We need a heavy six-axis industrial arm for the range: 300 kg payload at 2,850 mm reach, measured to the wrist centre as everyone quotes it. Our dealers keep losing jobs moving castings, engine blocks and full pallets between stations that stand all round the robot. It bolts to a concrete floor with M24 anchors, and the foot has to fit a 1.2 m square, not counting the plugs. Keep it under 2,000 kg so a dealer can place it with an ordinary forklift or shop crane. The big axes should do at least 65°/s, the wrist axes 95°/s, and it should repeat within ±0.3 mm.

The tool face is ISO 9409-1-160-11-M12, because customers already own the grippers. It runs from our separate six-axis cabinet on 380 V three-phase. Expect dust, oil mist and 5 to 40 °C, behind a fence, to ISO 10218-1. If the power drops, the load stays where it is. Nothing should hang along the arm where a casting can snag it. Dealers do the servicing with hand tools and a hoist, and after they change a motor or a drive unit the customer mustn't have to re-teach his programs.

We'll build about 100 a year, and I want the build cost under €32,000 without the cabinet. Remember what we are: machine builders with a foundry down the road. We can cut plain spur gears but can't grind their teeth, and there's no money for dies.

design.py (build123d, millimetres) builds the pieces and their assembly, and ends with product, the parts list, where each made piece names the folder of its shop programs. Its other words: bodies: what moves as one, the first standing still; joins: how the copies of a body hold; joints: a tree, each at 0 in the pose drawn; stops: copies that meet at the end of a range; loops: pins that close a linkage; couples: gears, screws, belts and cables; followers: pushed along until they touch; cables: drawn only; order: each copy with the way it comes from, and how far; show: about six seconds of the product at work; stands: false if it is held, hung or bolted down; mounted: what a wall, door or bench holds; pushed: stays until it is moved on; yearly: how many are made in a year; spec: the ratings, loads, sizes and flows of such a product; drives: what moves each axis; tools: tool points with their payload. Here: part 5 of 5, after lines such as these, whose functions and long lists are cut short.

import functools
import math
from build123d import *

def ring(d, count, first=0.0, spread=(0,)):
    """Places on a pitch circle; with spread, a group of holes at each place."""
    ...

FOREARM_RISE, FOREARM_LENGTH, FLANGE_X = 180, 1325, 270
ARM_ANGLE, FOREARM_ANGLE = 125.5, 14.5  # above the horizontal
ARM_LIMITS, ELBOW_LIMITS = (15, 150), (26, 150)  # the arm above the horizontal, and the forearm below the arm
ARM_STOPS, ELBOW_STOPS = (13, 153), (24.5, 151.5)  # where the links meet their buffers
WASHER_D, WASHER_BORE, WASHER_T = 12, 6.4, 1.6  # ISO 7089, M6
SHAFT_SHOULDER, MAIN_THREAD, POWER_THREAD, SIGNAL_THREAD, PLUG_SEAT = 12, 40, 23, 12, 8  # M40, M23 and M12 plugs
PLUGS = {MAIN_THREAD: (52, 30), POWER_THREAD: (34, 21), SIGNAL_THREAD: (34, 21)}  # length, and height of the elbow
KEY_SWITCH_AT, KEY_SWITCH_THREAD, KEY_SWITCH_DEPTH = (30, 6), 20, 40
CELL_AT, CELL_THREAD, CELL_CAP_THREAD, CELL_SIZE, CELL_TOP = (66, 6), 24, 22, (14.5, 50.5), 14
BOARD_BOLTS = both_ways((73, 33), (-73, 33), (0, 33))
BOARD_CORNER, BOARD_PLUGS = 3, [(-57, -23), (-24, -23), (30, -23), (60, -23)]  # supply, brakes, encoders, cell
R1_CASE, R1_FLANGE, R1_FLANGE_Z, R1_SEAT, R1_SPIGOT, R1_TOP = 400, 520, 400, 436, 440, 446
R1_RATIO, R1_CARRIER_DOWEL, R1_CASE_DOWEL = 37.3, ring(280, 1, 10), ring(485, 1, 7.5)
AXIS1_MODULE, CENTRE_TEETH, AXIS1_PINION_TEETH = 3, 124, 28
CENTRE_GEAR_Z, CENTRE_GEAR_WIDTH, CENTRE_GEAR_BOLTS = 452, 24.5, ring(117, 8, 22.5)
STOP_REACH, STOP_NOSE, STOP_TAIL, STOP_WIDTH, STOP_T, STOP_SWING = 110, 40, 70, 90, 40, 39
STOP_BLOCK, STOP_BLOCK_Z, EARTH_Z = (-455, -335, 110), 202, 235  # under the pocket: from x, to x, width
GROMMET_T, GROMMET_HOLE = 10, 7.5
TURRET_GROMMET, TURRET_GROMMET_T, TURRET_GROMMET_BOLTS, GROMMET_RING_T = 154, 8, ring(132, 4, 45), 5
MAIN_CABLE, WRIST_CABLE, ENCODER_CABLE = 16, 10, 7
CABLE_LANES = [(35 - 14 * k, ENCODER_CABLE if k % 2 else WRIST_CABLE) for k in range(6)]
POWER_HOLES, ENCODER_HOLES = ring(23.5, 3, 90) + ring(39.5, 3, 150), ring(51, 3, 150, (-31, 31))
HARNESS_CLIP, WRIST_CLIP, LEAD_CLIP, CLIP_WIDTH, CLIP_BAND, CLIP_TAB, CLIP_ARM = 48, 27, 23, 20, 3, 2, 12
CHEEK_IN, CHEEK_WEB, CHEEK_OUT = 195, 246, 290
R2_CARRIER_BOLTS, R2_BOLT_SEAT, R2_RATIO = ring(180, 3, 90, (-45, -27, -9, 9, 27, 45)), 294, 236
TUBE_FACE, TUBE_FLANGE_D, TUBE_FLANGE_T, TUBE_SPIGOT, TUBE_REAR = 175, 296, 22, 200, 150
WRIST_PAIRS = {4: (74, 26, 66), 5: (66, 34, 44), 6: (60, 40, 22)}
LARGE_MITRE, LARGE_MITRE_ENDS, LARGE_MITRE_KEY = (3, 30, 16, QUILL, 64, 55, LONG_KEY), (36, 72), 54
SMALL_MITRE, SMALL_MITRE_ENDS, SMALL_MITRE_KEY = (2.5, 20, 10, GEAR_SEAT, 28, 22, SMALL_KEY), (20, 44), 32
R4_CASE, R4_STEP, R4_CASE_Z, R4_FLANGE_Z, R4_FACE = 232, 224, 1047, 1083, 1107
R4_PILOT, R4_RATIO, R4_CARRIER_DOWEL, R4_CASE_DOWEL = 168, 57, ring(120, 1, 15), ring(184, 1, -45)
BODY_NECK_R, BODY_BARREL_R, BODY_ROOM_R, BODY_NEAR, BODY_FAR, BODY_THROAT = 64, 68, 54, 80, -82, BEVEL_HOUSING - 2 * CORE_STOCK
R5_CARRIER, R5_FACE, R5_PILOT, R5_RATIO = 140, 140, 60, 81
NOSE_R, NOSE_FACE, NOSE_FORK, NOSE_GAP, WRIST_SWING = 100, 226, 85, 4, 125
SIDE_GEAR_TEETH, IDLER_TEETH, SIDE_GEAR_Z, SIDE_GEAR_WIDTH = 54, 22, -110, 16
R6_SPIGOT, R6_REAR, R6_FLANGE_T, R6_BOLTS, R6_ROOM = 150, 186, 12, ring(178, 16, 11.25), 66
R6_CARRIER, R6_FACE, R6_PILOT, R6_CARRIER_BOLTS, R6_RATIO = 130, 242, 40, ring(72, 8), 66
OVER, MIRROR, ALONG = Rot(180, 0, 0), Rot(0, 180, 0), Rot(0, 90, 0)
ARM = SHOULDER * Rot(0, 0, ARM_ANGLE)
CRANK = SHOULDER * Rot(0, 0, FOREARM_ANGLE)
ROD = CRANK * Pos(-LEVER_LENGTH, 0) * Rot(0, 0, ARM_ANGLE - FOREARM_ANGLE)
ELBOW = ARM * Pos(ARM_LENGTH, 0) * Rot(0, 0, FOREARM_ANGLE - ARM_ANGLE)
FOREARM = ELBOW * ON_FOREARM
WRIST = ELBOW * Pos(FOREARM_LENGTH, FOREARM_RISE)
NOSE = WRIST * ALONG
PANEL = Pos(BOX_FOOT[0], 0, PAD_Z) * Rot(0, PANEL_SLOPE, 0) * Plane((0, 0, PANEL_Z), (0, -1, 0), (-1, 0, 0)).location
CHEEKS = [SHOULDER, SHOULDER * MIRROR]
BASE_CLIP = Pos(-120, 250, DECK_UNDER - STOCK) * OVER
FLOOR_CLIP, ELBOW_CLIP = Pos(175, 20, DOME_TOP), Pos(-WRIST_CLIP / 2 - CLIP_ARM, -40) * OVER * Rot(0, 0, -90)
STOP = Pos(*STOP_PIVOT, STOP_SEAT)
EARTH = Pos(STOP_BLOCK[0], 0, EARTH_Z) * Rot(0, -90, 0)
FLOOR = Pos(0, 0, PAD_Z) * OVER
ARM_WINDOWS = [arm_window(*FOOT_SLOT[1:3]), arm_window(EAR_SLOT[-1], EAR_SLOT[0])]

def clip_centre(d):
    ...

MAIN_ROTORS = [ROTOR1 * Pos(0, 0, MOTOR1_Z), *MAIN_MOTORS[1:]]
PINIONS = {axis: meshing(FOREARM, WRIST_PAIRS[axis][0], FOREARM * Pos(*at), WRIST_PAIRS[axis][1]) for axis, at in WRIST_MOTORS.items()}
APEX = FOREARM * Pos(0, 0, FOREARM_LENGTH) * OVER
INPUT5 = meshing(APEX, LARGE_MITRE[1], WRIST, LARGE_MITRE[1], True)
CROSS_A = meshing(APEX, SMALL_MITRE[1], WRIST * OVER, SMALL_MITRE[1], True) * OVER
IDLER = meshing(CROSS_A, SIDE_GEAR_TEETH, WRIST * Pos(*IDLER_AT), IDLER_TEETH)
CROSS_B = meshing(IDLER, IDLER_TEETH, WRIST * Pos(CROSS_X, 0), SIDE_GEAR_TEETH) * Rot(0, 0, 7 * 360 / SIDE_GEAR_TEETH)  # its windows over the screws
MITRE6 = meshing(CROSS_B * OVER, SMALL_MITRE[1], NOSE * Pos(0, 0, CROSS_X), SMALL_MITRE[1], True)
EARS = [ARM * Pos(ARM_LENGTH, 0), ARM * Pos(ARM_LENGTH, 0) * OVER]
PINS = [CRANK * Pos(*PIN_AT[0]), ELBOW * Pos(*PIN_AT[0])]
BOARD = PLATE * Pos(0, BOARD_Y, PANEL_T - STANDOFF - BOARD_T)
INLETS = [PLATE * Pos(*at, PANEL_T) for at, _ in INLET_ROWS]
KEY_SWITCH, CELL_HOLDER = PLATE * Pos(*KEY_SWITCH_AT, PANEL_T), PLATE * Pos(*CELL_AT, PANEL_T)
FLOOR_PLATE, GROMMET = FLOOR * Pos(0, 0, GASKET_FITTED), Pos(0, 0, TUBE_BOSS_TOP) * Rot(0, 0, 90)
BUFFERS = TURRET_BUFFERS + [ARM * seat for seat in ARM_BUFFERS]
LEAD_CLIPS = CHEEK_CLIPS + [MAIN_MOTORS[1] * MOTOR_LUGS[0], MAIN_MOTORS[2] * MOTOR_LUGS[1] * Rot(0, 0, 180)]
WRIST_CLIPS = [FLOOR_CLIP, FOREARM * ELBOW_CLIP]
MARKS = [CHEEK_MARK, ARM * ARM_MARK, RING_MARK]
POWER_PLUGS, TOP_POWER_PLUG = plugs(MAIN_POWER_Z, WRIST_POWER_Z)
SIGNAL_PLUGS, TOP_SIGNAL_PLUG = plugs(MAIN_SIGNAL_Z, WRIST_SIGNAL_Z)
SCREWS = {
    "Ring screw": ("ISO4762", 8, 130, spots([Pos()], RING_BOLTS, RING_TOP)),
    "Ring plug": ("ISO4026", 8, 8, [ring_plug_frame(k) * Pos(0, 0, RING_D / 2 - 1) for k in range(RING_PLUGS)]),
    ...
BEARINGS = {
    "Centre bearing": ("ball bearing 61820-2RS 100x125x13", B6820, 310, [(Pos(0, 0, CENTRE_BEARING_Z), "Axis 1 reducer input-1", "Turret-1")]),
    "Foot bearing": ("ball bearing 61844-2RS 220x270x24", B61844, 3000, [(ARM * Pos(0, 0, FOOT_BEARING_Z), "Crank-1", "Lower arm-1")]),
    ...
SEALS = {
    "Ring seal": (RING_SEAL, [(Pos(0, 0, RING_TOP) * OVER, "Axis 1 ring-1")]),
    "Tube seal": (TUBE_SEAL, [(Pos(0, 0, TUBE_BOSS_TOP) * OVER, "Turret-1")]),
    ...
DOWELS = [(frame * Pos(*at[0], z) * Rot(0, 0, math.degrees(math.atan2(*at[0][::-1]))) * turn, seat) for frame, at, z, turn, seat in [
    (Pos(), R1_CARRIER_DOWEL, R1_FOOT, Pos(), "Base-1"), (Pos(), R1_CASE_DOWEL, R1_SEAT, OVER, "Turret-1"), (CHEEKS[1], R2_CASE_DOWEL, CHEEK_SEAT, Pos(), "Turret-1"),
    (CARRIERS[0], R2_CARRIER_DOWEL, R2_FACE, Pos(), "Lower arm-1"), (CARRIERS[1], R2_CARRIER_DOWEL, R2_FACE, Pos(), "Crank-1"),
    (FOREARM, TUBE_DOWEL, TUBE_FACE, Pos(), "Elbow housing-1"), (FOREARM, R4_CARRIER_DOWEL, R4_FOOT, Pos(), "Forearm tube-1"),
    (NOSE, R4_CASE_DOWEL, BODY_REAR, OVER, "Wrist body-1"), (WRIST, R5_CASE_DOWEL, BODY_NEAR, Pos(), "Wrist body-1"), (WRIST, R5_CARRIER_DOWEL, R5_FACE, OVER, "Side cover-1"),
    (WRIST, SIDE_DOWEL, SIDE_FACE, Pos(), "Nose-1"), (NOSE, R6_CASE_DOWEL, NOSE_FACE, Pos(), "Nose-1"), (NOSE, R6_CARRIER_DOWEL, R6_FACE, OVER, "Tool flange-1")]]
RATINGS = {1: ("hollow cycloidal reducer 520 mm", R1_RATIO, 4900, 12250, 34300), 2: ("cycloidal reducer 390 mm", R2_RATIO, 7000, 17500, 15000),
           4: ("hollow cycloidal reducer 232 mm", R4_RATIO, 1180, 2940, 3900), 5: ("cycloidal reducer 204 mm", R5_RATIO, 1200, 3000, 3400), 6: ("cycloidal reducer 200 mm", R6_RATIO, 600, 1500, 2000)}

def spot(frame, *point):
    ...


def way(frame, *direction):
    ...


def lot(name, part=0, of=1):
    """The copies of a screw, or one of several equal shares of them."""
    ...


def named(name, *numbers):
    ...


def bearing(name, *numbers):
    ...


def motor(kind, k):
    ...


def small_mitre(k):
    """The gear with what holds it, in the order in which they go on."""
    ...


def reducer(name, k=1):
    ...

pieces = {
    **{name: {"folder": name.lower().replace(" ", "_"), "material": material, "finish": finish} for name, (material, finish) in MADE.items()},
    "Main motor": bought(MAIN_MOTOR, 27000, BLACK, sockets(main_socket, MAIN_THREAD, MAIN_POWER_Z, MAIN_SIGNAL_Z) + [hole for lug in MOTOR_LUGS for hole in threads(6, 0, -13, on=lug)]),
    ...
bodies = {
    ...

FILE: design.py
    "crank": ["Crank-1", "Shoulder reducer carrier-2", "Rod pin-1", "Pin cap-1", "Pin shim-1", "Pin screw-1", *lot("Keeper screw", 0, 2), *lot("Shoulder carrier screw", 1, 2)],
    "rod": ["Link rod-1"],
    "forearm": ["Elbow housing-1", "Forearm tube-1", "Motor cover-1", "Axis 4 reducer carrier-1", "Rod pin-2", "Pin cap-2", "Pin shim-2", "Pin screw-2", *named("Elbow shaft", 1, 2),
                *motor("Wrist", 1), *motor("Wrist", 2), *motor("Wrist", 3), "Power plug-1", "Encoder plug-1", *named("Angled power plug", 1, 2), *named("Angled encoder plug", 4, 5),
                "Wrist lead clip-2", "Clip screw-7", *lot("Keeper screw", 1, 2),
                *lot("Elbow shaft screw"), *lot("Tube screw"), *lot("Elbow grease plug"), *lot("Wrist motor screw"), *lot("Cover screw"), *lot("Axis 4 carrier screw")],
    "rotor 4": ["Wrist rotor-1", "Axis 4 pinion-1", "End washer-1", "Long pinion screw-1"],
    "rotor 5": ["Wrist rotor-2", "Axis 5 pinion-1", "End washer-2", "Pinion screw-1"],
    "rotor 6": ["Wrist rotor-3", "Axis 6 pinion-1", "End washer-3", "Pinion screw-2"],
    "outer shaft": ["Outer shaft-1", "Axis 4 gear-1", "Axis 4 reducer input-1", *named("Long key", 1, 2)],
    "middle shaft": ["Middle shaft-1", "Axis 5 gear-1", "Bevel quill-1", "Large mitre gear-1", "Large mitre shim-1", "Long key-3", "Lock nut-1"],
    "inner shaft": ["Inner shaft-1", "Axis 6 gear-1", "Bevel shaft-1", *small_mitre(1), "Key-1"],
    "wrist": ["Wrist body-1", "Axis 4 reducer case-1", "Wrist collar-1", "Bevel housing-1", "Axis 5 reducer case-1", "Bearing cartridge-1", *lot("Bevel housing screw"),
              *lot("Collar set screw"), *lot("Wrist body screw"), *lot("Axis 5 case screw"), *lot("Cartridge screw", 0, 2), *lot("Wrist grease plug")],
    "input 5": ["Axis 5 reducer input-1", "Large mitre gear-2", "Large mitre shim-2", "Long key-4", "Large hub washer-1", "Large hub screw-1"],
    "nose": ["Nose-1", "Side cover-1", "Gear lid-1", "Axis 5 reducer carrier-1", "Axis 6 reducer case-1", "Bearing cartridge-2", "Idler stud-1", "Idler washer-1", "Idler screw-1",
             *named("Carrier washer", *range(1, 10)), *lot("Axis 5 carrier screw"), *lot("Side cover screw"), *lot("Lid screw"), *lot("Axis 6 case screw"), *lot("Cartridge screw", 1, 2), *lot("Nose grease plug")],
    "first cross shaft": ["Cross shaft-1", "Side gear-1", "Hub washer-5", "Hub screw-5", *small_mitre(2), *named("Key", 2, 3)],
    "idler": ["Idler gear-1"],
    "second cross shaft": ["Cross shaft-2", "Side gear-2", "Hub washer-6", "Hub screw-6", *small_mitre(3), *named("Key", 4, 5)],
    "input 6": ["Axis 6 reducer input-1", *small_mitre(4), "Key-6"],
    "flange": ["Tool flange-1", "Axis 6 reducer carrier-1", *lot("Flange screw")],
}

# Bearing rings and lip seals are drawn at their nominal sizes. Their seats are k5 on a shaft and M7 in a housing; rings that slide into place (the rod's cones,
# the elbow's cups, the outer rings of the centre, foot and support bearings, the idler's inner rings, one ring of each bearing on the concentric shafts) have h6 and H7, and lie between shoulders
seated = [(f"{name} {side} ring-{k + 1}", seat) for name, (*_, copies) in BEARINGS.items() for k, (_, *seats) in enumerate(copies) for side, seat in zip(("inner", "outer"), seats)]
seated += [(f"{name}-{k + 1}", seat) for name, (_, copies) in SEALS.items() for k, (_, seat) in enumerate(copies)]
seated += [(f"Dowel-{k + 1}", seat) for k, (_, seat) in enumerate(DOWELS)]
for copy, seat in seated:
    next((copies for copies in bodies.values() if seat in copies), bodies["base"]).append(copy)

joins = [[*pair, "press"] for pair in seated + [(f"Stand-off-{k + 1}", "Connector plate-1") for k in range(len(BOARD_BOLTS))]]
joins += [[*pair, "press"] for pair in [
    ("Tube liner-1", "Cable tube-1"), ("Stop pin-1", "Stop lever-1"), ("Stop sleeve-1", "Stop pin-1"), ("Axis 4 gear-1", "Outer shaft-1"),
    ("Rod pin-1", "Crank-1"), ("Pin cap-1", "Crank-1"), ("Rod pin-2", "Elbow housing-1"), ("Pin cap-2", "Elbow housing-1"),
    ("Elbow shaft-1", "Elbow housing-1"), ("Elbow shaft-2", "Elbow housing-1")]]
# Retaining compound holds the cable tube. Flanges that close a grease room are screwed up on liquid gasket, which is not listed
joins += [["Cable tube-1", "Base-1", "glue"]]


def hinge(name, on, moves, frame, z=0, **more):
    return {"name": name, "type": "hinge", "on": on, "moves": moves, "at": spot(frame, 0, 0, z), "axis": way(frame), **more}


# Axes 2 and 3 count forward and downward; the wrist centre reaches 2854 from axis 1, and the flange 3124. The links pinch, as on all such robots: it works behind a fence.
# The controller also keeps the forearm between 85 degrees down and 30 up, which the two ranges can't say
joints = [
    hinge("axis 1", "base", "turret", Pos(), R1_FLANGE_Z, range=[-180, 180]),
    hinge("axis 2", "turret", "lower arm", CHEEKS[1], CHEEK_IN, range=[ARM_ANGLE - limit for limit in ARM_LIMITS[::-1]], after={"axis 3": -6}),
    hinge("axis 3", "lower arm", "forearm", ELBOW * MIRROR, range=[limit - ARM_ANGLE + FOREARM_ANGLE for limit in ELBOW_LIMITS], after={"axis 2": ARM_ANGLE - 62}),
    hinge("crank", "turret", "crank", CHEEKS[1], -CHEEK_IN),
    hinge("rod foot", "crank", "rod", ROD),
    hinge("axis 4", "forearm", "wrist", FOREARM, R4_CASE_Z, range=[-360, 360]),
    hinge("axis 5", "wrist", "nose", WRIST, range=[-WRIST_SWING, WRIST_SWING]),
    hinge("axis 6", "nose", "flange", NOSE, NOSE_FACE, range=[-360, 360]),
    hinge("stop lever", "base", "stop lever", STOP, STOP_T / 2, range=[-STOP_SWING, STOP_SWING]),
    hinge("centre gear", "turret", "centre gear", Pos(), CENTRE_GEAR_Z),
    *[hinge(f"rotor {k + 1}", "turret", f"rotor {k + 1}", frame) for k, frame in enumerate(MAIN_ROTORS)],
    *[hinge(f"rotor {axis}", "forearm", f"rotor {axis}", frame) for axis, frame in PINIONS.items()],
    hinge("outer shaft", "forearm", "outer shaft", FOREARM, TUBE_REAR),
    hinge("middle shaft", "wrist", "middle shaft", NOSE, -LARGE_MITRE_ENDS[1]),
    hinge("inner shaft", "wrist", "inner shaft", NOSE, -SMALL_MITRE_ENDS[1]),
    hinge("input 5", "wrist", "input 5", INPUT5, BODY_NEAR),
    hinge("first cross shaft", "nose", "first cross shaft", CROSS_A, BODY_FAR),
    hinge("idler", "nose", "idler", IDLER, SIDE_GEAR_Z - SIDE_GEAR_WIDTH / 2),
    hinge("second cross shaft", "nose", "second cross shaft", CROSS_B, BODY_FAR),
    hinge("input 6", "nose", "input 6", NOSE, R6_REAR),
]


def couple(follows, drive, ratio, own, other, unit=False):
    return {"follows": follows, "drive": drive, "ratio": ratio, "between": [own, other], **({"unit": True} if unit else {})}


# The wrist is a differential: motors 5 and 6 also turn with axis 4, by the ratio of their spur pairs, and motor 6 with axis 5. A couple names one drive only
WRIST_STAGE = {axis: gear / pinion for axis, (gear, pinion, _) in WRIST_PAIRS.items()}
couples = [
    couple("centre gear", "axis 1", R1_RATIO, "Axis 1 reducer input-1", "Axis 1 reducer carrier-1", True),
    couple("rotor 1", "centre gear", -CENTRE_TEETH / AXIS1_PINION_TEETH, "Axis 1 pinion-1", "Centre gear-1"),
    couple("rotor 2", "axis 2", R2_RATIO, "Shoulder reducer input-1", "Shoulder reducer carrier-1", True),
    couple("rotor 3", "crank", -R2_RATIO, "Shoulder reducer input-2", "Shoulder reducer carrier-2", True),
    couple("outer shaft", "axis 4", -R4_RATIO, "Axis 4 reducer input-1", "Axis 4 reducer case-1", True),
    couple("rotor 4", "outer shaft", -WRIST_STAGE[4], "Axis 4 pinion-1", "Axis 4 gear-1"),
    couple("input 5", "axis 5", R5_RATIO, "Axis 5 reducer input-1", "Axis 5 reducer carrier-1", True),
    couple("middle shaft", "input 5", 1, "Large mitre gear-1", "Large mitre gear-2"),
    couple("rotor 5", "middle shaft", -WRIST_STAGE[5], "Axis 5 pinion-1", "Axis 5 gear-1"),
    couple("input 6", "axis 6", R6_RATIO, "Axis 6 reducer input-1", "Axis 6 reducer carrier-1", True),
    couple("second cross shaft", "input 6", 1, "Small mitre gear-3", "Small mitre gear-4"),
    couple("idler", "second cross shaft", -SIDE_GEAR_TEETH / IDLER_TEETH, "Idler gear-1", "Side gear-2"),
    couple("first cross shaft", "idler", -IDLER_TEETH / SIDE_GEAR_TEETH, "Side gear-1", "Idler gear-1"),
    couple("inner shaft", "first cross shaft", -1, "Small mitre gear-1", "Small mitre gear-2"),
    couple("rotor 6", "inner shaft", -WRIST_STAGE[6], "Axis 6 pinion-1", "Axis 6 gear-1"),
]


def drive(axis, kind, k, speed, **more):
    rated, peak = RATINGS[2 if axis == 3 else axis][2:4]
    return {"joint": f"axis {axis}", "by": [f"{kind} motor-{k}", f"{kind} rotor-{k}"], "rated": rated, "peak": peak, "speed": speed, "brake": True, **more}


# Rated and peak are the reducers', and each drive's current is held to the peak. The motors give 6300, 9000, 9000, 1850, 1790 and 1130 N m without a pause.
# Motor 3 sits on the turret and turns the crank, which takes the forearm's moment through the rod: 6100 N m with 300 kg. That leaves axis 2 with 8800 N m at most, at full reach,
# and within its rating up to 50 degrees from upright. A reducer's life goes by the mean over the turns it makes, which is 6300 N m for loaded swings from upright to full reach.
# The controller watches that mean, and slows the arm at reach to the motor's power. Axis 3 is listed at the elbow
drives = [drive(1, "Main", 1, 85), drive(2, "Main", 2, 75), drive(3, "Main", 3, 75, **{"with": "axis 2"}),
          drive(4, "Wrist", 1, 110), drive(5, "Wrist", 2, 110, **{"with": "axis 4"}), drive(6, "Wrist", 3, 180, **{"with": "axis 5"})]


def step(copies, frame=Pos(), direction=(0, 0, 1), travel=200):
    return {"put": [copies] if isinstance(copies, str) else copies, "from": way(frame, *direction), "travel": travel}


def moves(copies, frame, *legs):
    """A way in of several straight moves, given from the piece's place outward."""
    return {"put": [copies] if isinstance(copies, str) else copies, "path": [[round(v * Vector(leg).length, 3) for v in way(frame, *leg)] for leg in legs]}


def screwed(name, part=0, of=1):
    count, (_, _, length, places) = len(lot(name, part, of)), SCREWS[name]
    return step(lot(name, part, of), places[part * count], travel=length + 20)


def one_by_one(name):
    return [screwed(name, k, len(SCREWS[name][3])) for k in range(len(SCREWS[name][3]))]


def group(name, first, *steps):
    return {"group": name, "steps": [{"put": [first] if isinstance(first, str) else first}, *steps]}


def keyed(k, frame, name="Key"):
    return step(f"{name}-{k}", frame, (1, 0, 0), 12)


def wrist_motor_steps(k, axis, screw):
    return [group(f"motor {axis}", [*motor("Wrist", k), f"Wrist rotor-{k}"], step(f"Axis {axis} pinion-1", FOREARM), step(f"End washer-{k}", FOREARM), step(screw, FOREARM)),
            step(f"@motor {axis}", FOREARM, BACK), screwed("Wrist motor screw", k - 1, 3)]


def dowel(k):
    return step(f"Dowel-{k}", DOWELS[k - 1][0], travel=20)


def clip_steps(name, k, frame):
    return [step(name, frame, travel=30), screwed("Clip screw", k, len(lot("Clip screw")))]


def stack(copies, frame):
    return [step(copy, frame, BACK, 60) for copy in copies]


def cartridge_steps(k, shaft, *first):
    shim, *gear = small_mitre(k + 1)
    return group(f"cartridge {k}", f"Bearing cartridge-{k}", *first, step(bearing("Cross shaft bearing", 2 * k), WRIST), step(f"Cross shaft-{k}", WRIST, BACK),
                 step(bearing("Cross shaft bearing", 2 * k - 1), WRIST, BACK), step(shim, WRIST), keyed(2 * k, shaft), *stack(gear, WRIST * OVER),
                 keyed(2 * k + 1, shaft), *stack([f"Side gear-{k}", f"Hub washer-{k + 4}", f"Hub screw-{k + 4}"], WRIST))


def shoulder_steps(k, cheek):
    *housed, gear = reducer("Shoulder", k)
    return [step(housed, cheek), screwed("Shoulder carrier screw", k - 1, 2), screwed("Shoulder case screw", k - 1, 2), step(f"Flange cover-{k}", cheek), screwed("Flange cover screw", k - 1, 2),
            step(f"Shoulder plate-{k}", cheek), screwed("Shoulder plate screw", k - 1, 2), screwed("Shoulder grease plug", k - 1, 2),
            group(f"motor {k + 1}", [*motor("Main", k + 1), f"Main rotor-{k + 1}"], step(gear, cheek, BACK), screwed("Draw screw", k - 1, 2)),
            step(f"@motor {k + 1}", cheek), screwed("Main motor screw", k, 3)]


def elbow_steps(k, ear):
    """The shaft is drawn into the housing by a stud in the thread of its screw."""
    return [step(f"Elbow seal-{k}", ear), group(f"elbow shaft {k}", f"Elbow shaft-{k}", step(bearing("Elbow bearing", k), ear)), step(f"@elbow shaft {k}", ear),
            screwed("Elbow shaft screw", k - 1, 2), step(f"Retainer shim-{k}", ear), step(f"Bearing retainer-{k}", ear), screwed("Retainer screw", k - 1, 2), step(f"Elbow cap-{k}", ear)]


def grommet_steps(k, frame):
    return [*[step(f"Arm grommet-{2 * k + half}", frame, travel=30) for half in (1, 2)], step(named("Grommet washer", *range(4 * k + 1, 4 * k + 5)), frame, travel=30), screwed("Grommet screw", k + 1, 3)]


BACK, AHEAD = (0, 0, -1), (1, 0, 0)
# Motors, harness, board, cartridges and reducers are changed in place. The wrist comes off whole by its twelve screws and slides off the splines of the two long shafts,
# which then draw out; the axis 4 reducer and its seal lie open behind it. The forearm comes off by the twelve tube screws.
# The harness is no piece, and so has no step: the wrist's leads are laid through the lower arm before its grommets are shut, and the bundle is lowered
# through the cable tube with the turret's grommet, which is threaded on it. The clips follow, and the base is closed last
order = [
    {"put": ["Base-1"]}, group("cable tube", "Cable tube-1", step("Tube liner-1", travel=300)), step("@cable tube", direction=BACK, travel=560),
    step("Axis 1 ring-1", travel=280), screwed("Ring screw"), step("Ring seal-1"), *one_by_one("Ring plug"), dowel(1),
    group("stop", "Stop lever-1", step("Stop pin-1", direction=BACK), step("Stop sleeve-1")), step("@stop"), step("Stop axle-1"), screwed("Stop screw"),
    group("axis 1 reducer", reducer("Axis 1"), step("Centre gear-1"), screwed("Centre gear screw"), step("Centre spacer-1"), step(bearing("Centre bearing", 1))),
    group("swivel", "Turret-1", dowel(2), dowel(3), step("@axis 1 reducer", direction=BACK), screwed("Axis 1 case screw"), step("Stop dog-1", direction=BACK), screwed("Dog screw")),
    step("@swivel", travel=300), screwed("Axis 1 carrier screw"), step("Tube seal-1"), *[step(f"Buffer-{k}", BUFFERS[k - 1], travel=30) for k in (1, 2, 3)], screwed("Turret grease plug"),
    group("arm", "Lower arm-1", *grommet_steps(0, ARM * ARM_WINDOWS[0]), *grommet_steps(1, ARM * ARM_WINDOWS[1]), *[step(f"Buffer-{k}", BUFFERS[k - 1], travel=30) for k in (4, 5)],
          dowel(4), group("crank", "Crank-1", dowel(5)), moves("@crank", CRANK, (0, 0, -66), (-420, 0, 0)), step(bearing("Foot bearing", 1), ARM), step("Arm buffer-1", ARM)),
    step("@arm", travel=500), *shoulder_steps(1, CHEEKS[1]), *shoulder_steps(2, CHEEKS[0]),
    step("Turret grommet-1", travel=30), step("Grommet ring-1", travel=30), screwed("Grommet screw", 0, 3),
    *[move for k, mark in enumerate(MARKS) for move in (step(f"Zero mark-{k + 1}", mark, travel=30), screwed("Mark screw", k, 3))],

    group("gear 6", "Axis 6 gear-1", step(bearing("Gear bearing", 1), FOREARM), step(bearing("Inner rear bearing", 1), FOREARM, BACK)),
    group("gear 5", "Axis 5 gear-1", step(bearing("Middle rear bearing", 1), FOREARM), step("@gear 6", FOREARM, BACK)),
    group("collar", reducer("Axis 4"), step("Wrist collar-1", FOREARM, BACK), *one_by_one("Collar set screw"), step("Collar seal-1", FOREARM, BACK)),
    group("tube", "Forearm tube-1", step(bearing("Outer shaft bearing", 2), FOREARM), step("Outer shaft-1", FOREARM, BACK, 995), step(bearing("Outer shaft bearing", 1), FOREARM, BACK),
          keyed(1, FOREARM, "Long key"), keyed(2, FOREARM, "Long key"), step("Axis 4 gear-1", FOREARM, BACK), dowel(7), step("@collar", FOREARM), screwed("Axis 4 carrier screw"),
          step("@gear 5", FOREARM, BACK)),
    group("forearm", "Elbow housing-1", dowel(6), step("@tube", FOREARM), screwed("Tube screw"), screwed("Elbow grease plug")),
    step("@forearm", ARM, AHEAD, 400), *elbow_steps(1, EARS[0]), *elbow_steps(2, EARS[1]), *one_by_one("Cap set screw"),
    group("rod", "Link rod-1", step(bearing("Rod bearing", 1, 3), ROD), step(bearing("Rod bearing", 2, 4), ROD, BACK), step(named("Rod seal", 1, 3), ROD), step(named("Rod seal", 2, 4), ROD, BACK)),
    step("@rod", CRANK, (-1, 0, 0), 200), step(named("Rod pin", 1, 2), ROD, BACK, 135), screwed("Keeper screw"),
    *[group(f"cap {k}", f"Pin cap-{k}", step(f"Pin shim-{k}", ROD, BACK)) for k in (1, 2)], *[step(f"@cap {k}", ROD, travel=85) for k in (1, 2)], screwed("Pin screw"),
    group("motor 1", [*motor("Main", 1), "Main rotor-1"], step("Axis 1 pinion-1", direction=BACK), step("Large end washer-1", direction=BACK), screwed("Axis 1 pinion screw")),
    moves("@motor 1", Pos(), (0, 0, 105), (-600, 0, 0)), step(lot("Main motor screw", 0, 3), travel=480),

    step("Middle shaft-1", FOREARM, travel=1095), step("Inner shaft-1", FOREARM, travel=1165),
    group("quill", "Bevel quill-1", keyed(3, APEX, "Long key"), step("Large mitre gear-1", APEX), step("Large mitre shim-1", APEX)),
    group("bevel shaft", "Bevel shaft-1", step(bearing("Bevel shaft bearing", 1), APEX, BACK)),
    group("bevel unit", "Bevel housing-1", step(bearing("Middle front bearing", 1), APEX, BACK), step(bearing("Middle front bearing", 2), APEX), step("@quill", APEX, BACK),
          step("Lock nut-1", APEX), step("@bevel shaft", APEX), *stack([bearing("Inner shaft bearing", 1), small_mitre(1)[0]], APEX),
          moves("Key-1", APEX, (4, 0, 0), (0, 0, -40)), *stack(small_mitre(1)[1:], APEX)),
    group("wrist body", "Wrist body-1", step("@bevel unit", APEX), screwed("Bevel housing screw"), dowel(8), *one_by_one("Wrist grease plug")),
    step("@wrist body", NOSE, travel=90), *[moves(lot("Wrist body screw", k, 4), NOSE * Rot(0, 0, 90 * k), (0, 0, 45), (150, 0, 0)) for k in range(4)],
    group("nose", "Nose-1", dowel(11), dowel(12)), step("@nose", NOSE, travel=300), dowel(9),
    group("axis 5 reducer", reducer("Axis 5"), step("Large mitre shim-2", WRIST, BACK), keyed(4, INPUT5, "Long key"), *stack(["Large mitre gear-2", "Large hub washer-1", "Large hub screw-1"], WRIST)),
    step("@axis 5 reducer", WRIST), screwed("Axis 5 case screw"),
    group("side cover", "Side cover-1", dowel(10)), step("@side cover", WRIST), step(named("Carrier washer", *range(1, 10)), WRIST, travel=30), screwed("Axis 5 carrier screw"), screwed("Side cover screw"),
    # The support bearing is pressed on to the bare cartridge, which lies with its flange on the anvil; its outer ring then slides into the nose.
    cartridge_steps(1, CROSS_A, step(bearing("Support bearing", 1), WRIST)), step("@cartridge 1", WRIST, BACK), screwed("Cartridge screw", 0, 2),
    cartridge_steps(2, CROSS_B), step("@cartridge 2", WRIST, BACK), screwed("Cartridge screw", 1, 2),
    step("Idler stud-1", WRIST, BACK), group("idler", "Idler gear-1", step(bearing("Idler bearing", 1), WRIST), step(bearing("Idler bearing", 2), WRIST, BACK)), step("@idler", WRIST, BACK),
    step("Idler washer-1", WRIST, BACK), screwed("Idler screw"), step("Gear lid-1", WRIST, BACK), screwed("Lid screw"),
    group("axis 6 reducer", reducer("Axis 6"), step(small_mitre(4)[0], NOSE, BACK), keyed(6, MITRE6), *stack(small_mitre(4)[1:], NOSE)),
    step("@axis 6 reducer", NOSE), screwed("Axis 6 case screw"),
    group("flange", "Tool flange-1", dowel(13)), step("@flange", NOSE), screwed("Flange screw"), *one_by_one("Nose grease plug"),

    *[move for k, clip in enumerate(LEAD_CLIPS) for move in clip_steps(f"Lead clip-{k + 1}", k + 1, clip)],
    *[move for k, clip in enumerate(WRIST_CLIPS) for move in clip_steps(f"Wrist lead clip-{k + 1}", k + 5, clip)], *clip_steps("Harness clip-1", 0, BASE_CLIP),
    *wrist_motor_steps(1, 4, "Long pinion screw-1"), *wrist_motor_steps(2, 5, "Pinion screw-1"), *wrist_motor_steps(3, 6, "Pinion screw-2"),
    moves(["Power plug-1", "Encoder plug-1"], FOREARM, (0, -12, 0), (0, 0, -120)),
    *[step([power, f"Angled encoder plug-{k + 1}"], POWER_PLUGS[k], travel=12) for k, power in enumerate(named("Main power plug", 1, 2, 3) + named("Angled power plug", 1, 2))],
    step("Motor cover-1", FOREARM, BACK, 280), screwed("Cover screw"),
    group("panel", "Connector plate-1", step(named("Stand-off", *range(1, len(BOARD_BOLTS) + 1)), PANEL), step("Brake board-1", PANEL, BACK), screwed("Board screw"),
          step(["Power inlet-1", "Signal inlet-1", "Wrist inlet-1"], PANEL), screwed("Inlet screw"), step(["Key switch-1", "Cell holder-1"], PANEL),
          step("Button gasket-1", PANEL), step("Button cover-1", PANEL), screwed("Button cover screw")),
    step("Earth lug-1", EARTH, travel=30), screwed("Earth screw"), step("Plate gasket-1", PANEL), step("@panel", PANEL), screwed("Plate screw"),
    step("Cell-1", PANEL), step("Cell cap-1", PANEL), step("Floor gasket-1", FLOOR), step("Floor plate-1", FLOOR), screwed("Floor screw"),
]


def point(body, frame, at, heading):
    return [body, spot(frame, *at), way(frame, *heading)]


def stations(*places):
    """Frames along the harness, with z as it runs, each turned as little as may be from the one before."""
    frames, across = [], GROMMET.x_axis.direction
    for at, heading in places:
        heading = Vector(heading).normalized()
        across = across - heading * across.dot(heading)
        frames.append(Plane(at, across, heading).location)
    return frames


def in_clip(body, clip, d, at, sense=1):
    _, y, z = clip_centre(d)
    return point(body, clip, (0, y + at[0], z + at[1]), (sense, 0, 0))


# From the cable tube back to the clip in the base the bundle lies in a slack coil: the half turn of axis 1 is spread over 1.4 m, 130 degrees a metre.
COIL = stations(((0, 0, 205), (0, 0, 1)), ((-50, -50, 100), (0.4, 0.8, 0.6)), ((20, -190, 50), (-1, 0.3, 0)), ((185, -65, 75), (-0.3, -1, -0.15)), ((135, 160, 155), (0.7, -0.6, -0.3)),
                (spot(BASE_CLIP, *clip_centre(HARNESS_CLIP)), AHEAD), ((-250, 130, 150), (0.5, 0.8, 0.5)))[::-1]


def harness(axis, power):
    """The power or the encoder cable of one motor, from its inlet to its plug. The main motors' leave the grommet sideways, under the crank's sweep; the wrist's hang in a loop at the elbow."""
    world, k = Pos(), axis - 1
    lane = CABLE_LANES[2 * (k % 3) + (not power)][0]
    x, y = POWER_HOLES[(0, 2, 1, 3, 4, 5)[k]] if power else ENCODER_HOLES[(5, 4, 1, 0, 2, 3)[k]]
    inlet, across = (1, 17 * k - 42) if not power else (0, 36 * (k - 1)) if axis < 4 else (2, 18 * (k - 4))
    run = [point("base", INLETS[inlet], (across, 0, -22), BACK), *[point("base", frame, (0.8 * x, 0.8 * y, 0), (0, 0, 1)) for frame in COIL],
           point("turret", GROMMET, (x, y, 0), (0, 0, 1)), point("turret", GROMMET, (x, y, TURRET_GROMMET_T + GROMMET_RING_T), (0, 0, 1))]
    plug = (POWER_PLUGS if power else SIGNAL_PLUGS)[k - (axis > 4)]
    length, elbow = PLUGS[SIGNAL_THREAD if not power else MAIN_THREAD if axis < 4 else POWER_THREAD]
    end = point("turret" if axis < 4 else "forearm", plug, (length, 0, elbow), (-1, 0, 0))
    gap = 0 if power else 18
    if axis == 1:
        return run + [point("turret", world, (-25, 66, 622 - gap), (-0.1, 1, 0.9)), point("turret", world, (gap - 28, 110, 740 + 3 * gap), (0, 0, 1)), end]
    if axis < 4:
        side, pair = 1 if axis == 2 else -1, ((LEAD_CLIP - MAIN_CABLE) / 2 if power else (ENCODER_CABLE - LEAD_CLIP) / 2, 0)
        return run + [point("turret", world, (15 + gap, side * 100, 635), (0.1, side, 1)), in_clip("turret", LEAD_CLIPS[k - 1], LEAD_CLIP, pair, side),
                      in_clip("turret", LEAD_CLIPS[k + 1], LEAD_CLIP, pair, side), point("turret", world, (236, side * (672 + 2 * gap), 868), (0, side, -0.8)), end]
    u, v = (ring(11.6, 3, 90) if power else ring(19.8, 3, 150))[k - 3]
    run += [point("turret", world, (66, 22 + u, 598 + v), (1, 0.3, 0)), in_clip("turret", FLOOR_CLIP, WRIST_CLIP, (u, v)),
            point("turret", world, (300, 40 + lane / 2, 620), (0.6, 0, 1)), point("turret", world, (370, 30 + lane, 830), (0.1, 0, 1)),
            *[point("lower arm", ARM * ARM_WINDOWS[0], (lane, 0, z), BACK) for z in (GROMMET_T + 5, -5)],
            *[point("lower arm", ARM * ARM_WINDOWS[1], (lane, 0, z), (0, 0, 1)) for z in (-5, GROMMET_T + 5)],
            point("forearm", ELBOW, (-62 - gap, -35, 14 * (k - 4)), (-0.3, 1, 0)), point("forearm", ELBOW, (-48 - v, 62, -u), (0.2, 1, 0)),
            in_clip("forearm", WRIST_CLIPS[1], WRIST_CLIP, (u, v)), point("forearm", FOREARM, (u, 14 - v, -72), BACK)]
    if axis == 4:
        return run + [point("forearm", FOREARM, (0, -24 - gap, -168 - gap), BACK), point("forearm", TOP_POWER_PLUG if power else TOP_SIGNAL_PLUG, (0, 0, length), BACK)]
    return run + [point("forearm", FOREARM, (28 * k - 126, -45 + gap, -160), (0, -0.4, -1)), end]


def link(d, start, end, rise=45):
    """A lead behind the connector plate, between two places (frame, point)."""
    (frame, at), (other, to) = start, end
    middle = [(a + b) / 2 for a, b in zip(spot(frame, *at), spot(other, *to))]
    heading = Vector(spot(other, *to)) - Vector(spot(frame, *at))
    return {"d": d, "finish": "grey rubber", "through": [point("base", frame, at, BACK), point("base", Pos(Vector(middle) - Vector(way(PANEL)) * rise), (0, 0, 0), tuple(heading)), point("base", other, to, (0, 0, 1))]}


# Supply, all from the cabinet through the three inlets:
#   380 V three-phase, fused in the cabinet, six servo drives: 26 A, 52 A peak, to motors 1 to 3 (4 x 6 mm2; inlet and M40 plugs 70 A);
#   10 A, 18 A peak, to motors 4 to 6 (4 x 1.5 mm2; inlet 40 A, M23 plugs 30 A). Each motor has its earth core, and the base an earth wire on a screw of its own.
#   24 V 6 A: one brake output a drive, on a pair in that motor's power cable. A 33 V suppressor lies across each pair, so that a brake closes in about 0.05 s.
#   The brake board's six buttons feed the same pairs through a 5 A fuse and diodes. The board is dead until the key switch is held over; its two NC contacts lie in the
#   stop circuit, so no brake can be released by hand, or by a fault of the board, while the drives can run.
#   5 V 0.3 A a drive: its encoder, on a shielded cable of four pairs: supply, serial line, back-up, and the motor's thermal protector, which goes to the drive's input for it.
#   The 3.6 V cell keeps the turn counts, through a diode and a resistor on the board, while the supply is off. It is changed from outside, with the supply on.
#   The two-channel stop circuit (stop buttons on cabinet and pendant, gate, enabling switch, key switch) brakes the arm by its motors, drops the brakes, and then takes the torque off.
# From clip to clip the cables run in a braided sleeve, which keeps them off the castings and is not drawn
cables = [{"d": (MAIN_CABLE if axis < 4 else WRIST_CABLE) if power else ENCODER_CABLE, "finish": "black rubber", "through": harness(axis, power)} for axis in range(1, 7) for power in (True, False)]
SUPPLY_PLUG, BRAKE_PLUG, BACKUP_PLUG, CELL_PLUG = [(BOARD, (x, y, -8)) for x, y in BOARD_PLUGS]
cables += [link(5, (INLETS[1], (-17, 10, -22)), (KEY_SWITCH, (0, -4, -KEY_SWITCH_DEPTH))), link(4, (KEY_SWITCH, (0, 4, -KEY_SWITCH_DEPTH)), SUPPLY_PLUG),
           link(5, BRAKE_PLUG, (INLETS[0], (-18, 10, -22)), 60), link(5, BRAKE_PLUG, (INLETS[2], (-9, -10, -22))), link(3, BACKUP_PLUG, (INLETS[1], (17, 10, -22)), 60),
           link(3, (CELL_HOLDER, (0, 0, CELL_TOP - CELL_SIZE[1] - 4)), CELL_PLUG)]

cables += [{"d": 5, "finish": "green rubber", "through": [point("base", INLETS[0], (-49, 10, -22), BACK), point("base", Pos(), (STOP_BLOCK[0] - 5, 35, 150), (0, -0.2, 1)),
                                                          point("base", EARTH, (-WASHER_D / 2, 0, 2.5), AHEAD)]}]

product = {
    "name": "GSK six-axis handling robot",
    "yearly": 100,
    "pieces": pieces,
    "bodies": bodies,
    "joins": joins,
    "joints": joints,
    "loops": [{"between": ["rod", "forearm"], "at": spot(PINS[1], 0, 0, 0), "axis": way(ELBOW)}],
    "couples": couples,
    "followers": [{"joint": "stop lever", "between": ["Stop sleeve-1", "Stop dog-1"], "pushed": True}],
    "stops": [{"joint": "stop lever", "at": side * STOP_SWING, "between": ["Stop lever-1", "Base-1"]} for side in (-1, 1)]
    + [{"joint": "axis 2", "at": ARM_ANGLE - at, "between": ["Lower arm-1", buffer]} for at, buffer in zip(ARM_STOPS, named("Buffer", 1, 3))]
    + [{"joint": "axis 3", "at": at - ARM_ANGLE + FOREARM_ANGLE, "between": pair} for at, pair in zip(ELBOW_STOPS, (["Elbow housing-1", "Buffer-5"], ["Crank-1", "Buffer-4"]))],
    "drives": drives,
    "tools": [{"on": "Tool flange-1", "at": spot(NOSE, 0, 0, FLANGE_X), "payload_kg": 300}],
    "cables": cables,
    "order": order,
    "show": [
        {"move": {"axis 1": -45, "axis 2": 72, "axis 3": -24, "axis 5": -56}, "seconds": 1.5},
        {"move": {"axis 2": 36, "axis 3": -26, "axis 5": -94}, "seconds": 1},
        {"move": {"axis 1": 70, "axis 6": 180}, "seconds": 1.5},
        {"move": {"axis 2": 62, "axis 3": -32, "axis 4": 90, "axis 5": 40}, "seconds": 1},
        {"move": {"axis 1": 0, "axis 2": 0, "axis 3": 0, "axis 4": 0, "axis 5": 0, "axis 6": 0}, "seconds": 1.5}],
    "stands": False,
    "mounted": ["Base-1"],
    "spec": {"grams": 1830000,
             "volts": 380, "mates": [["Tool flange-1", "PCD 160"]]},
}
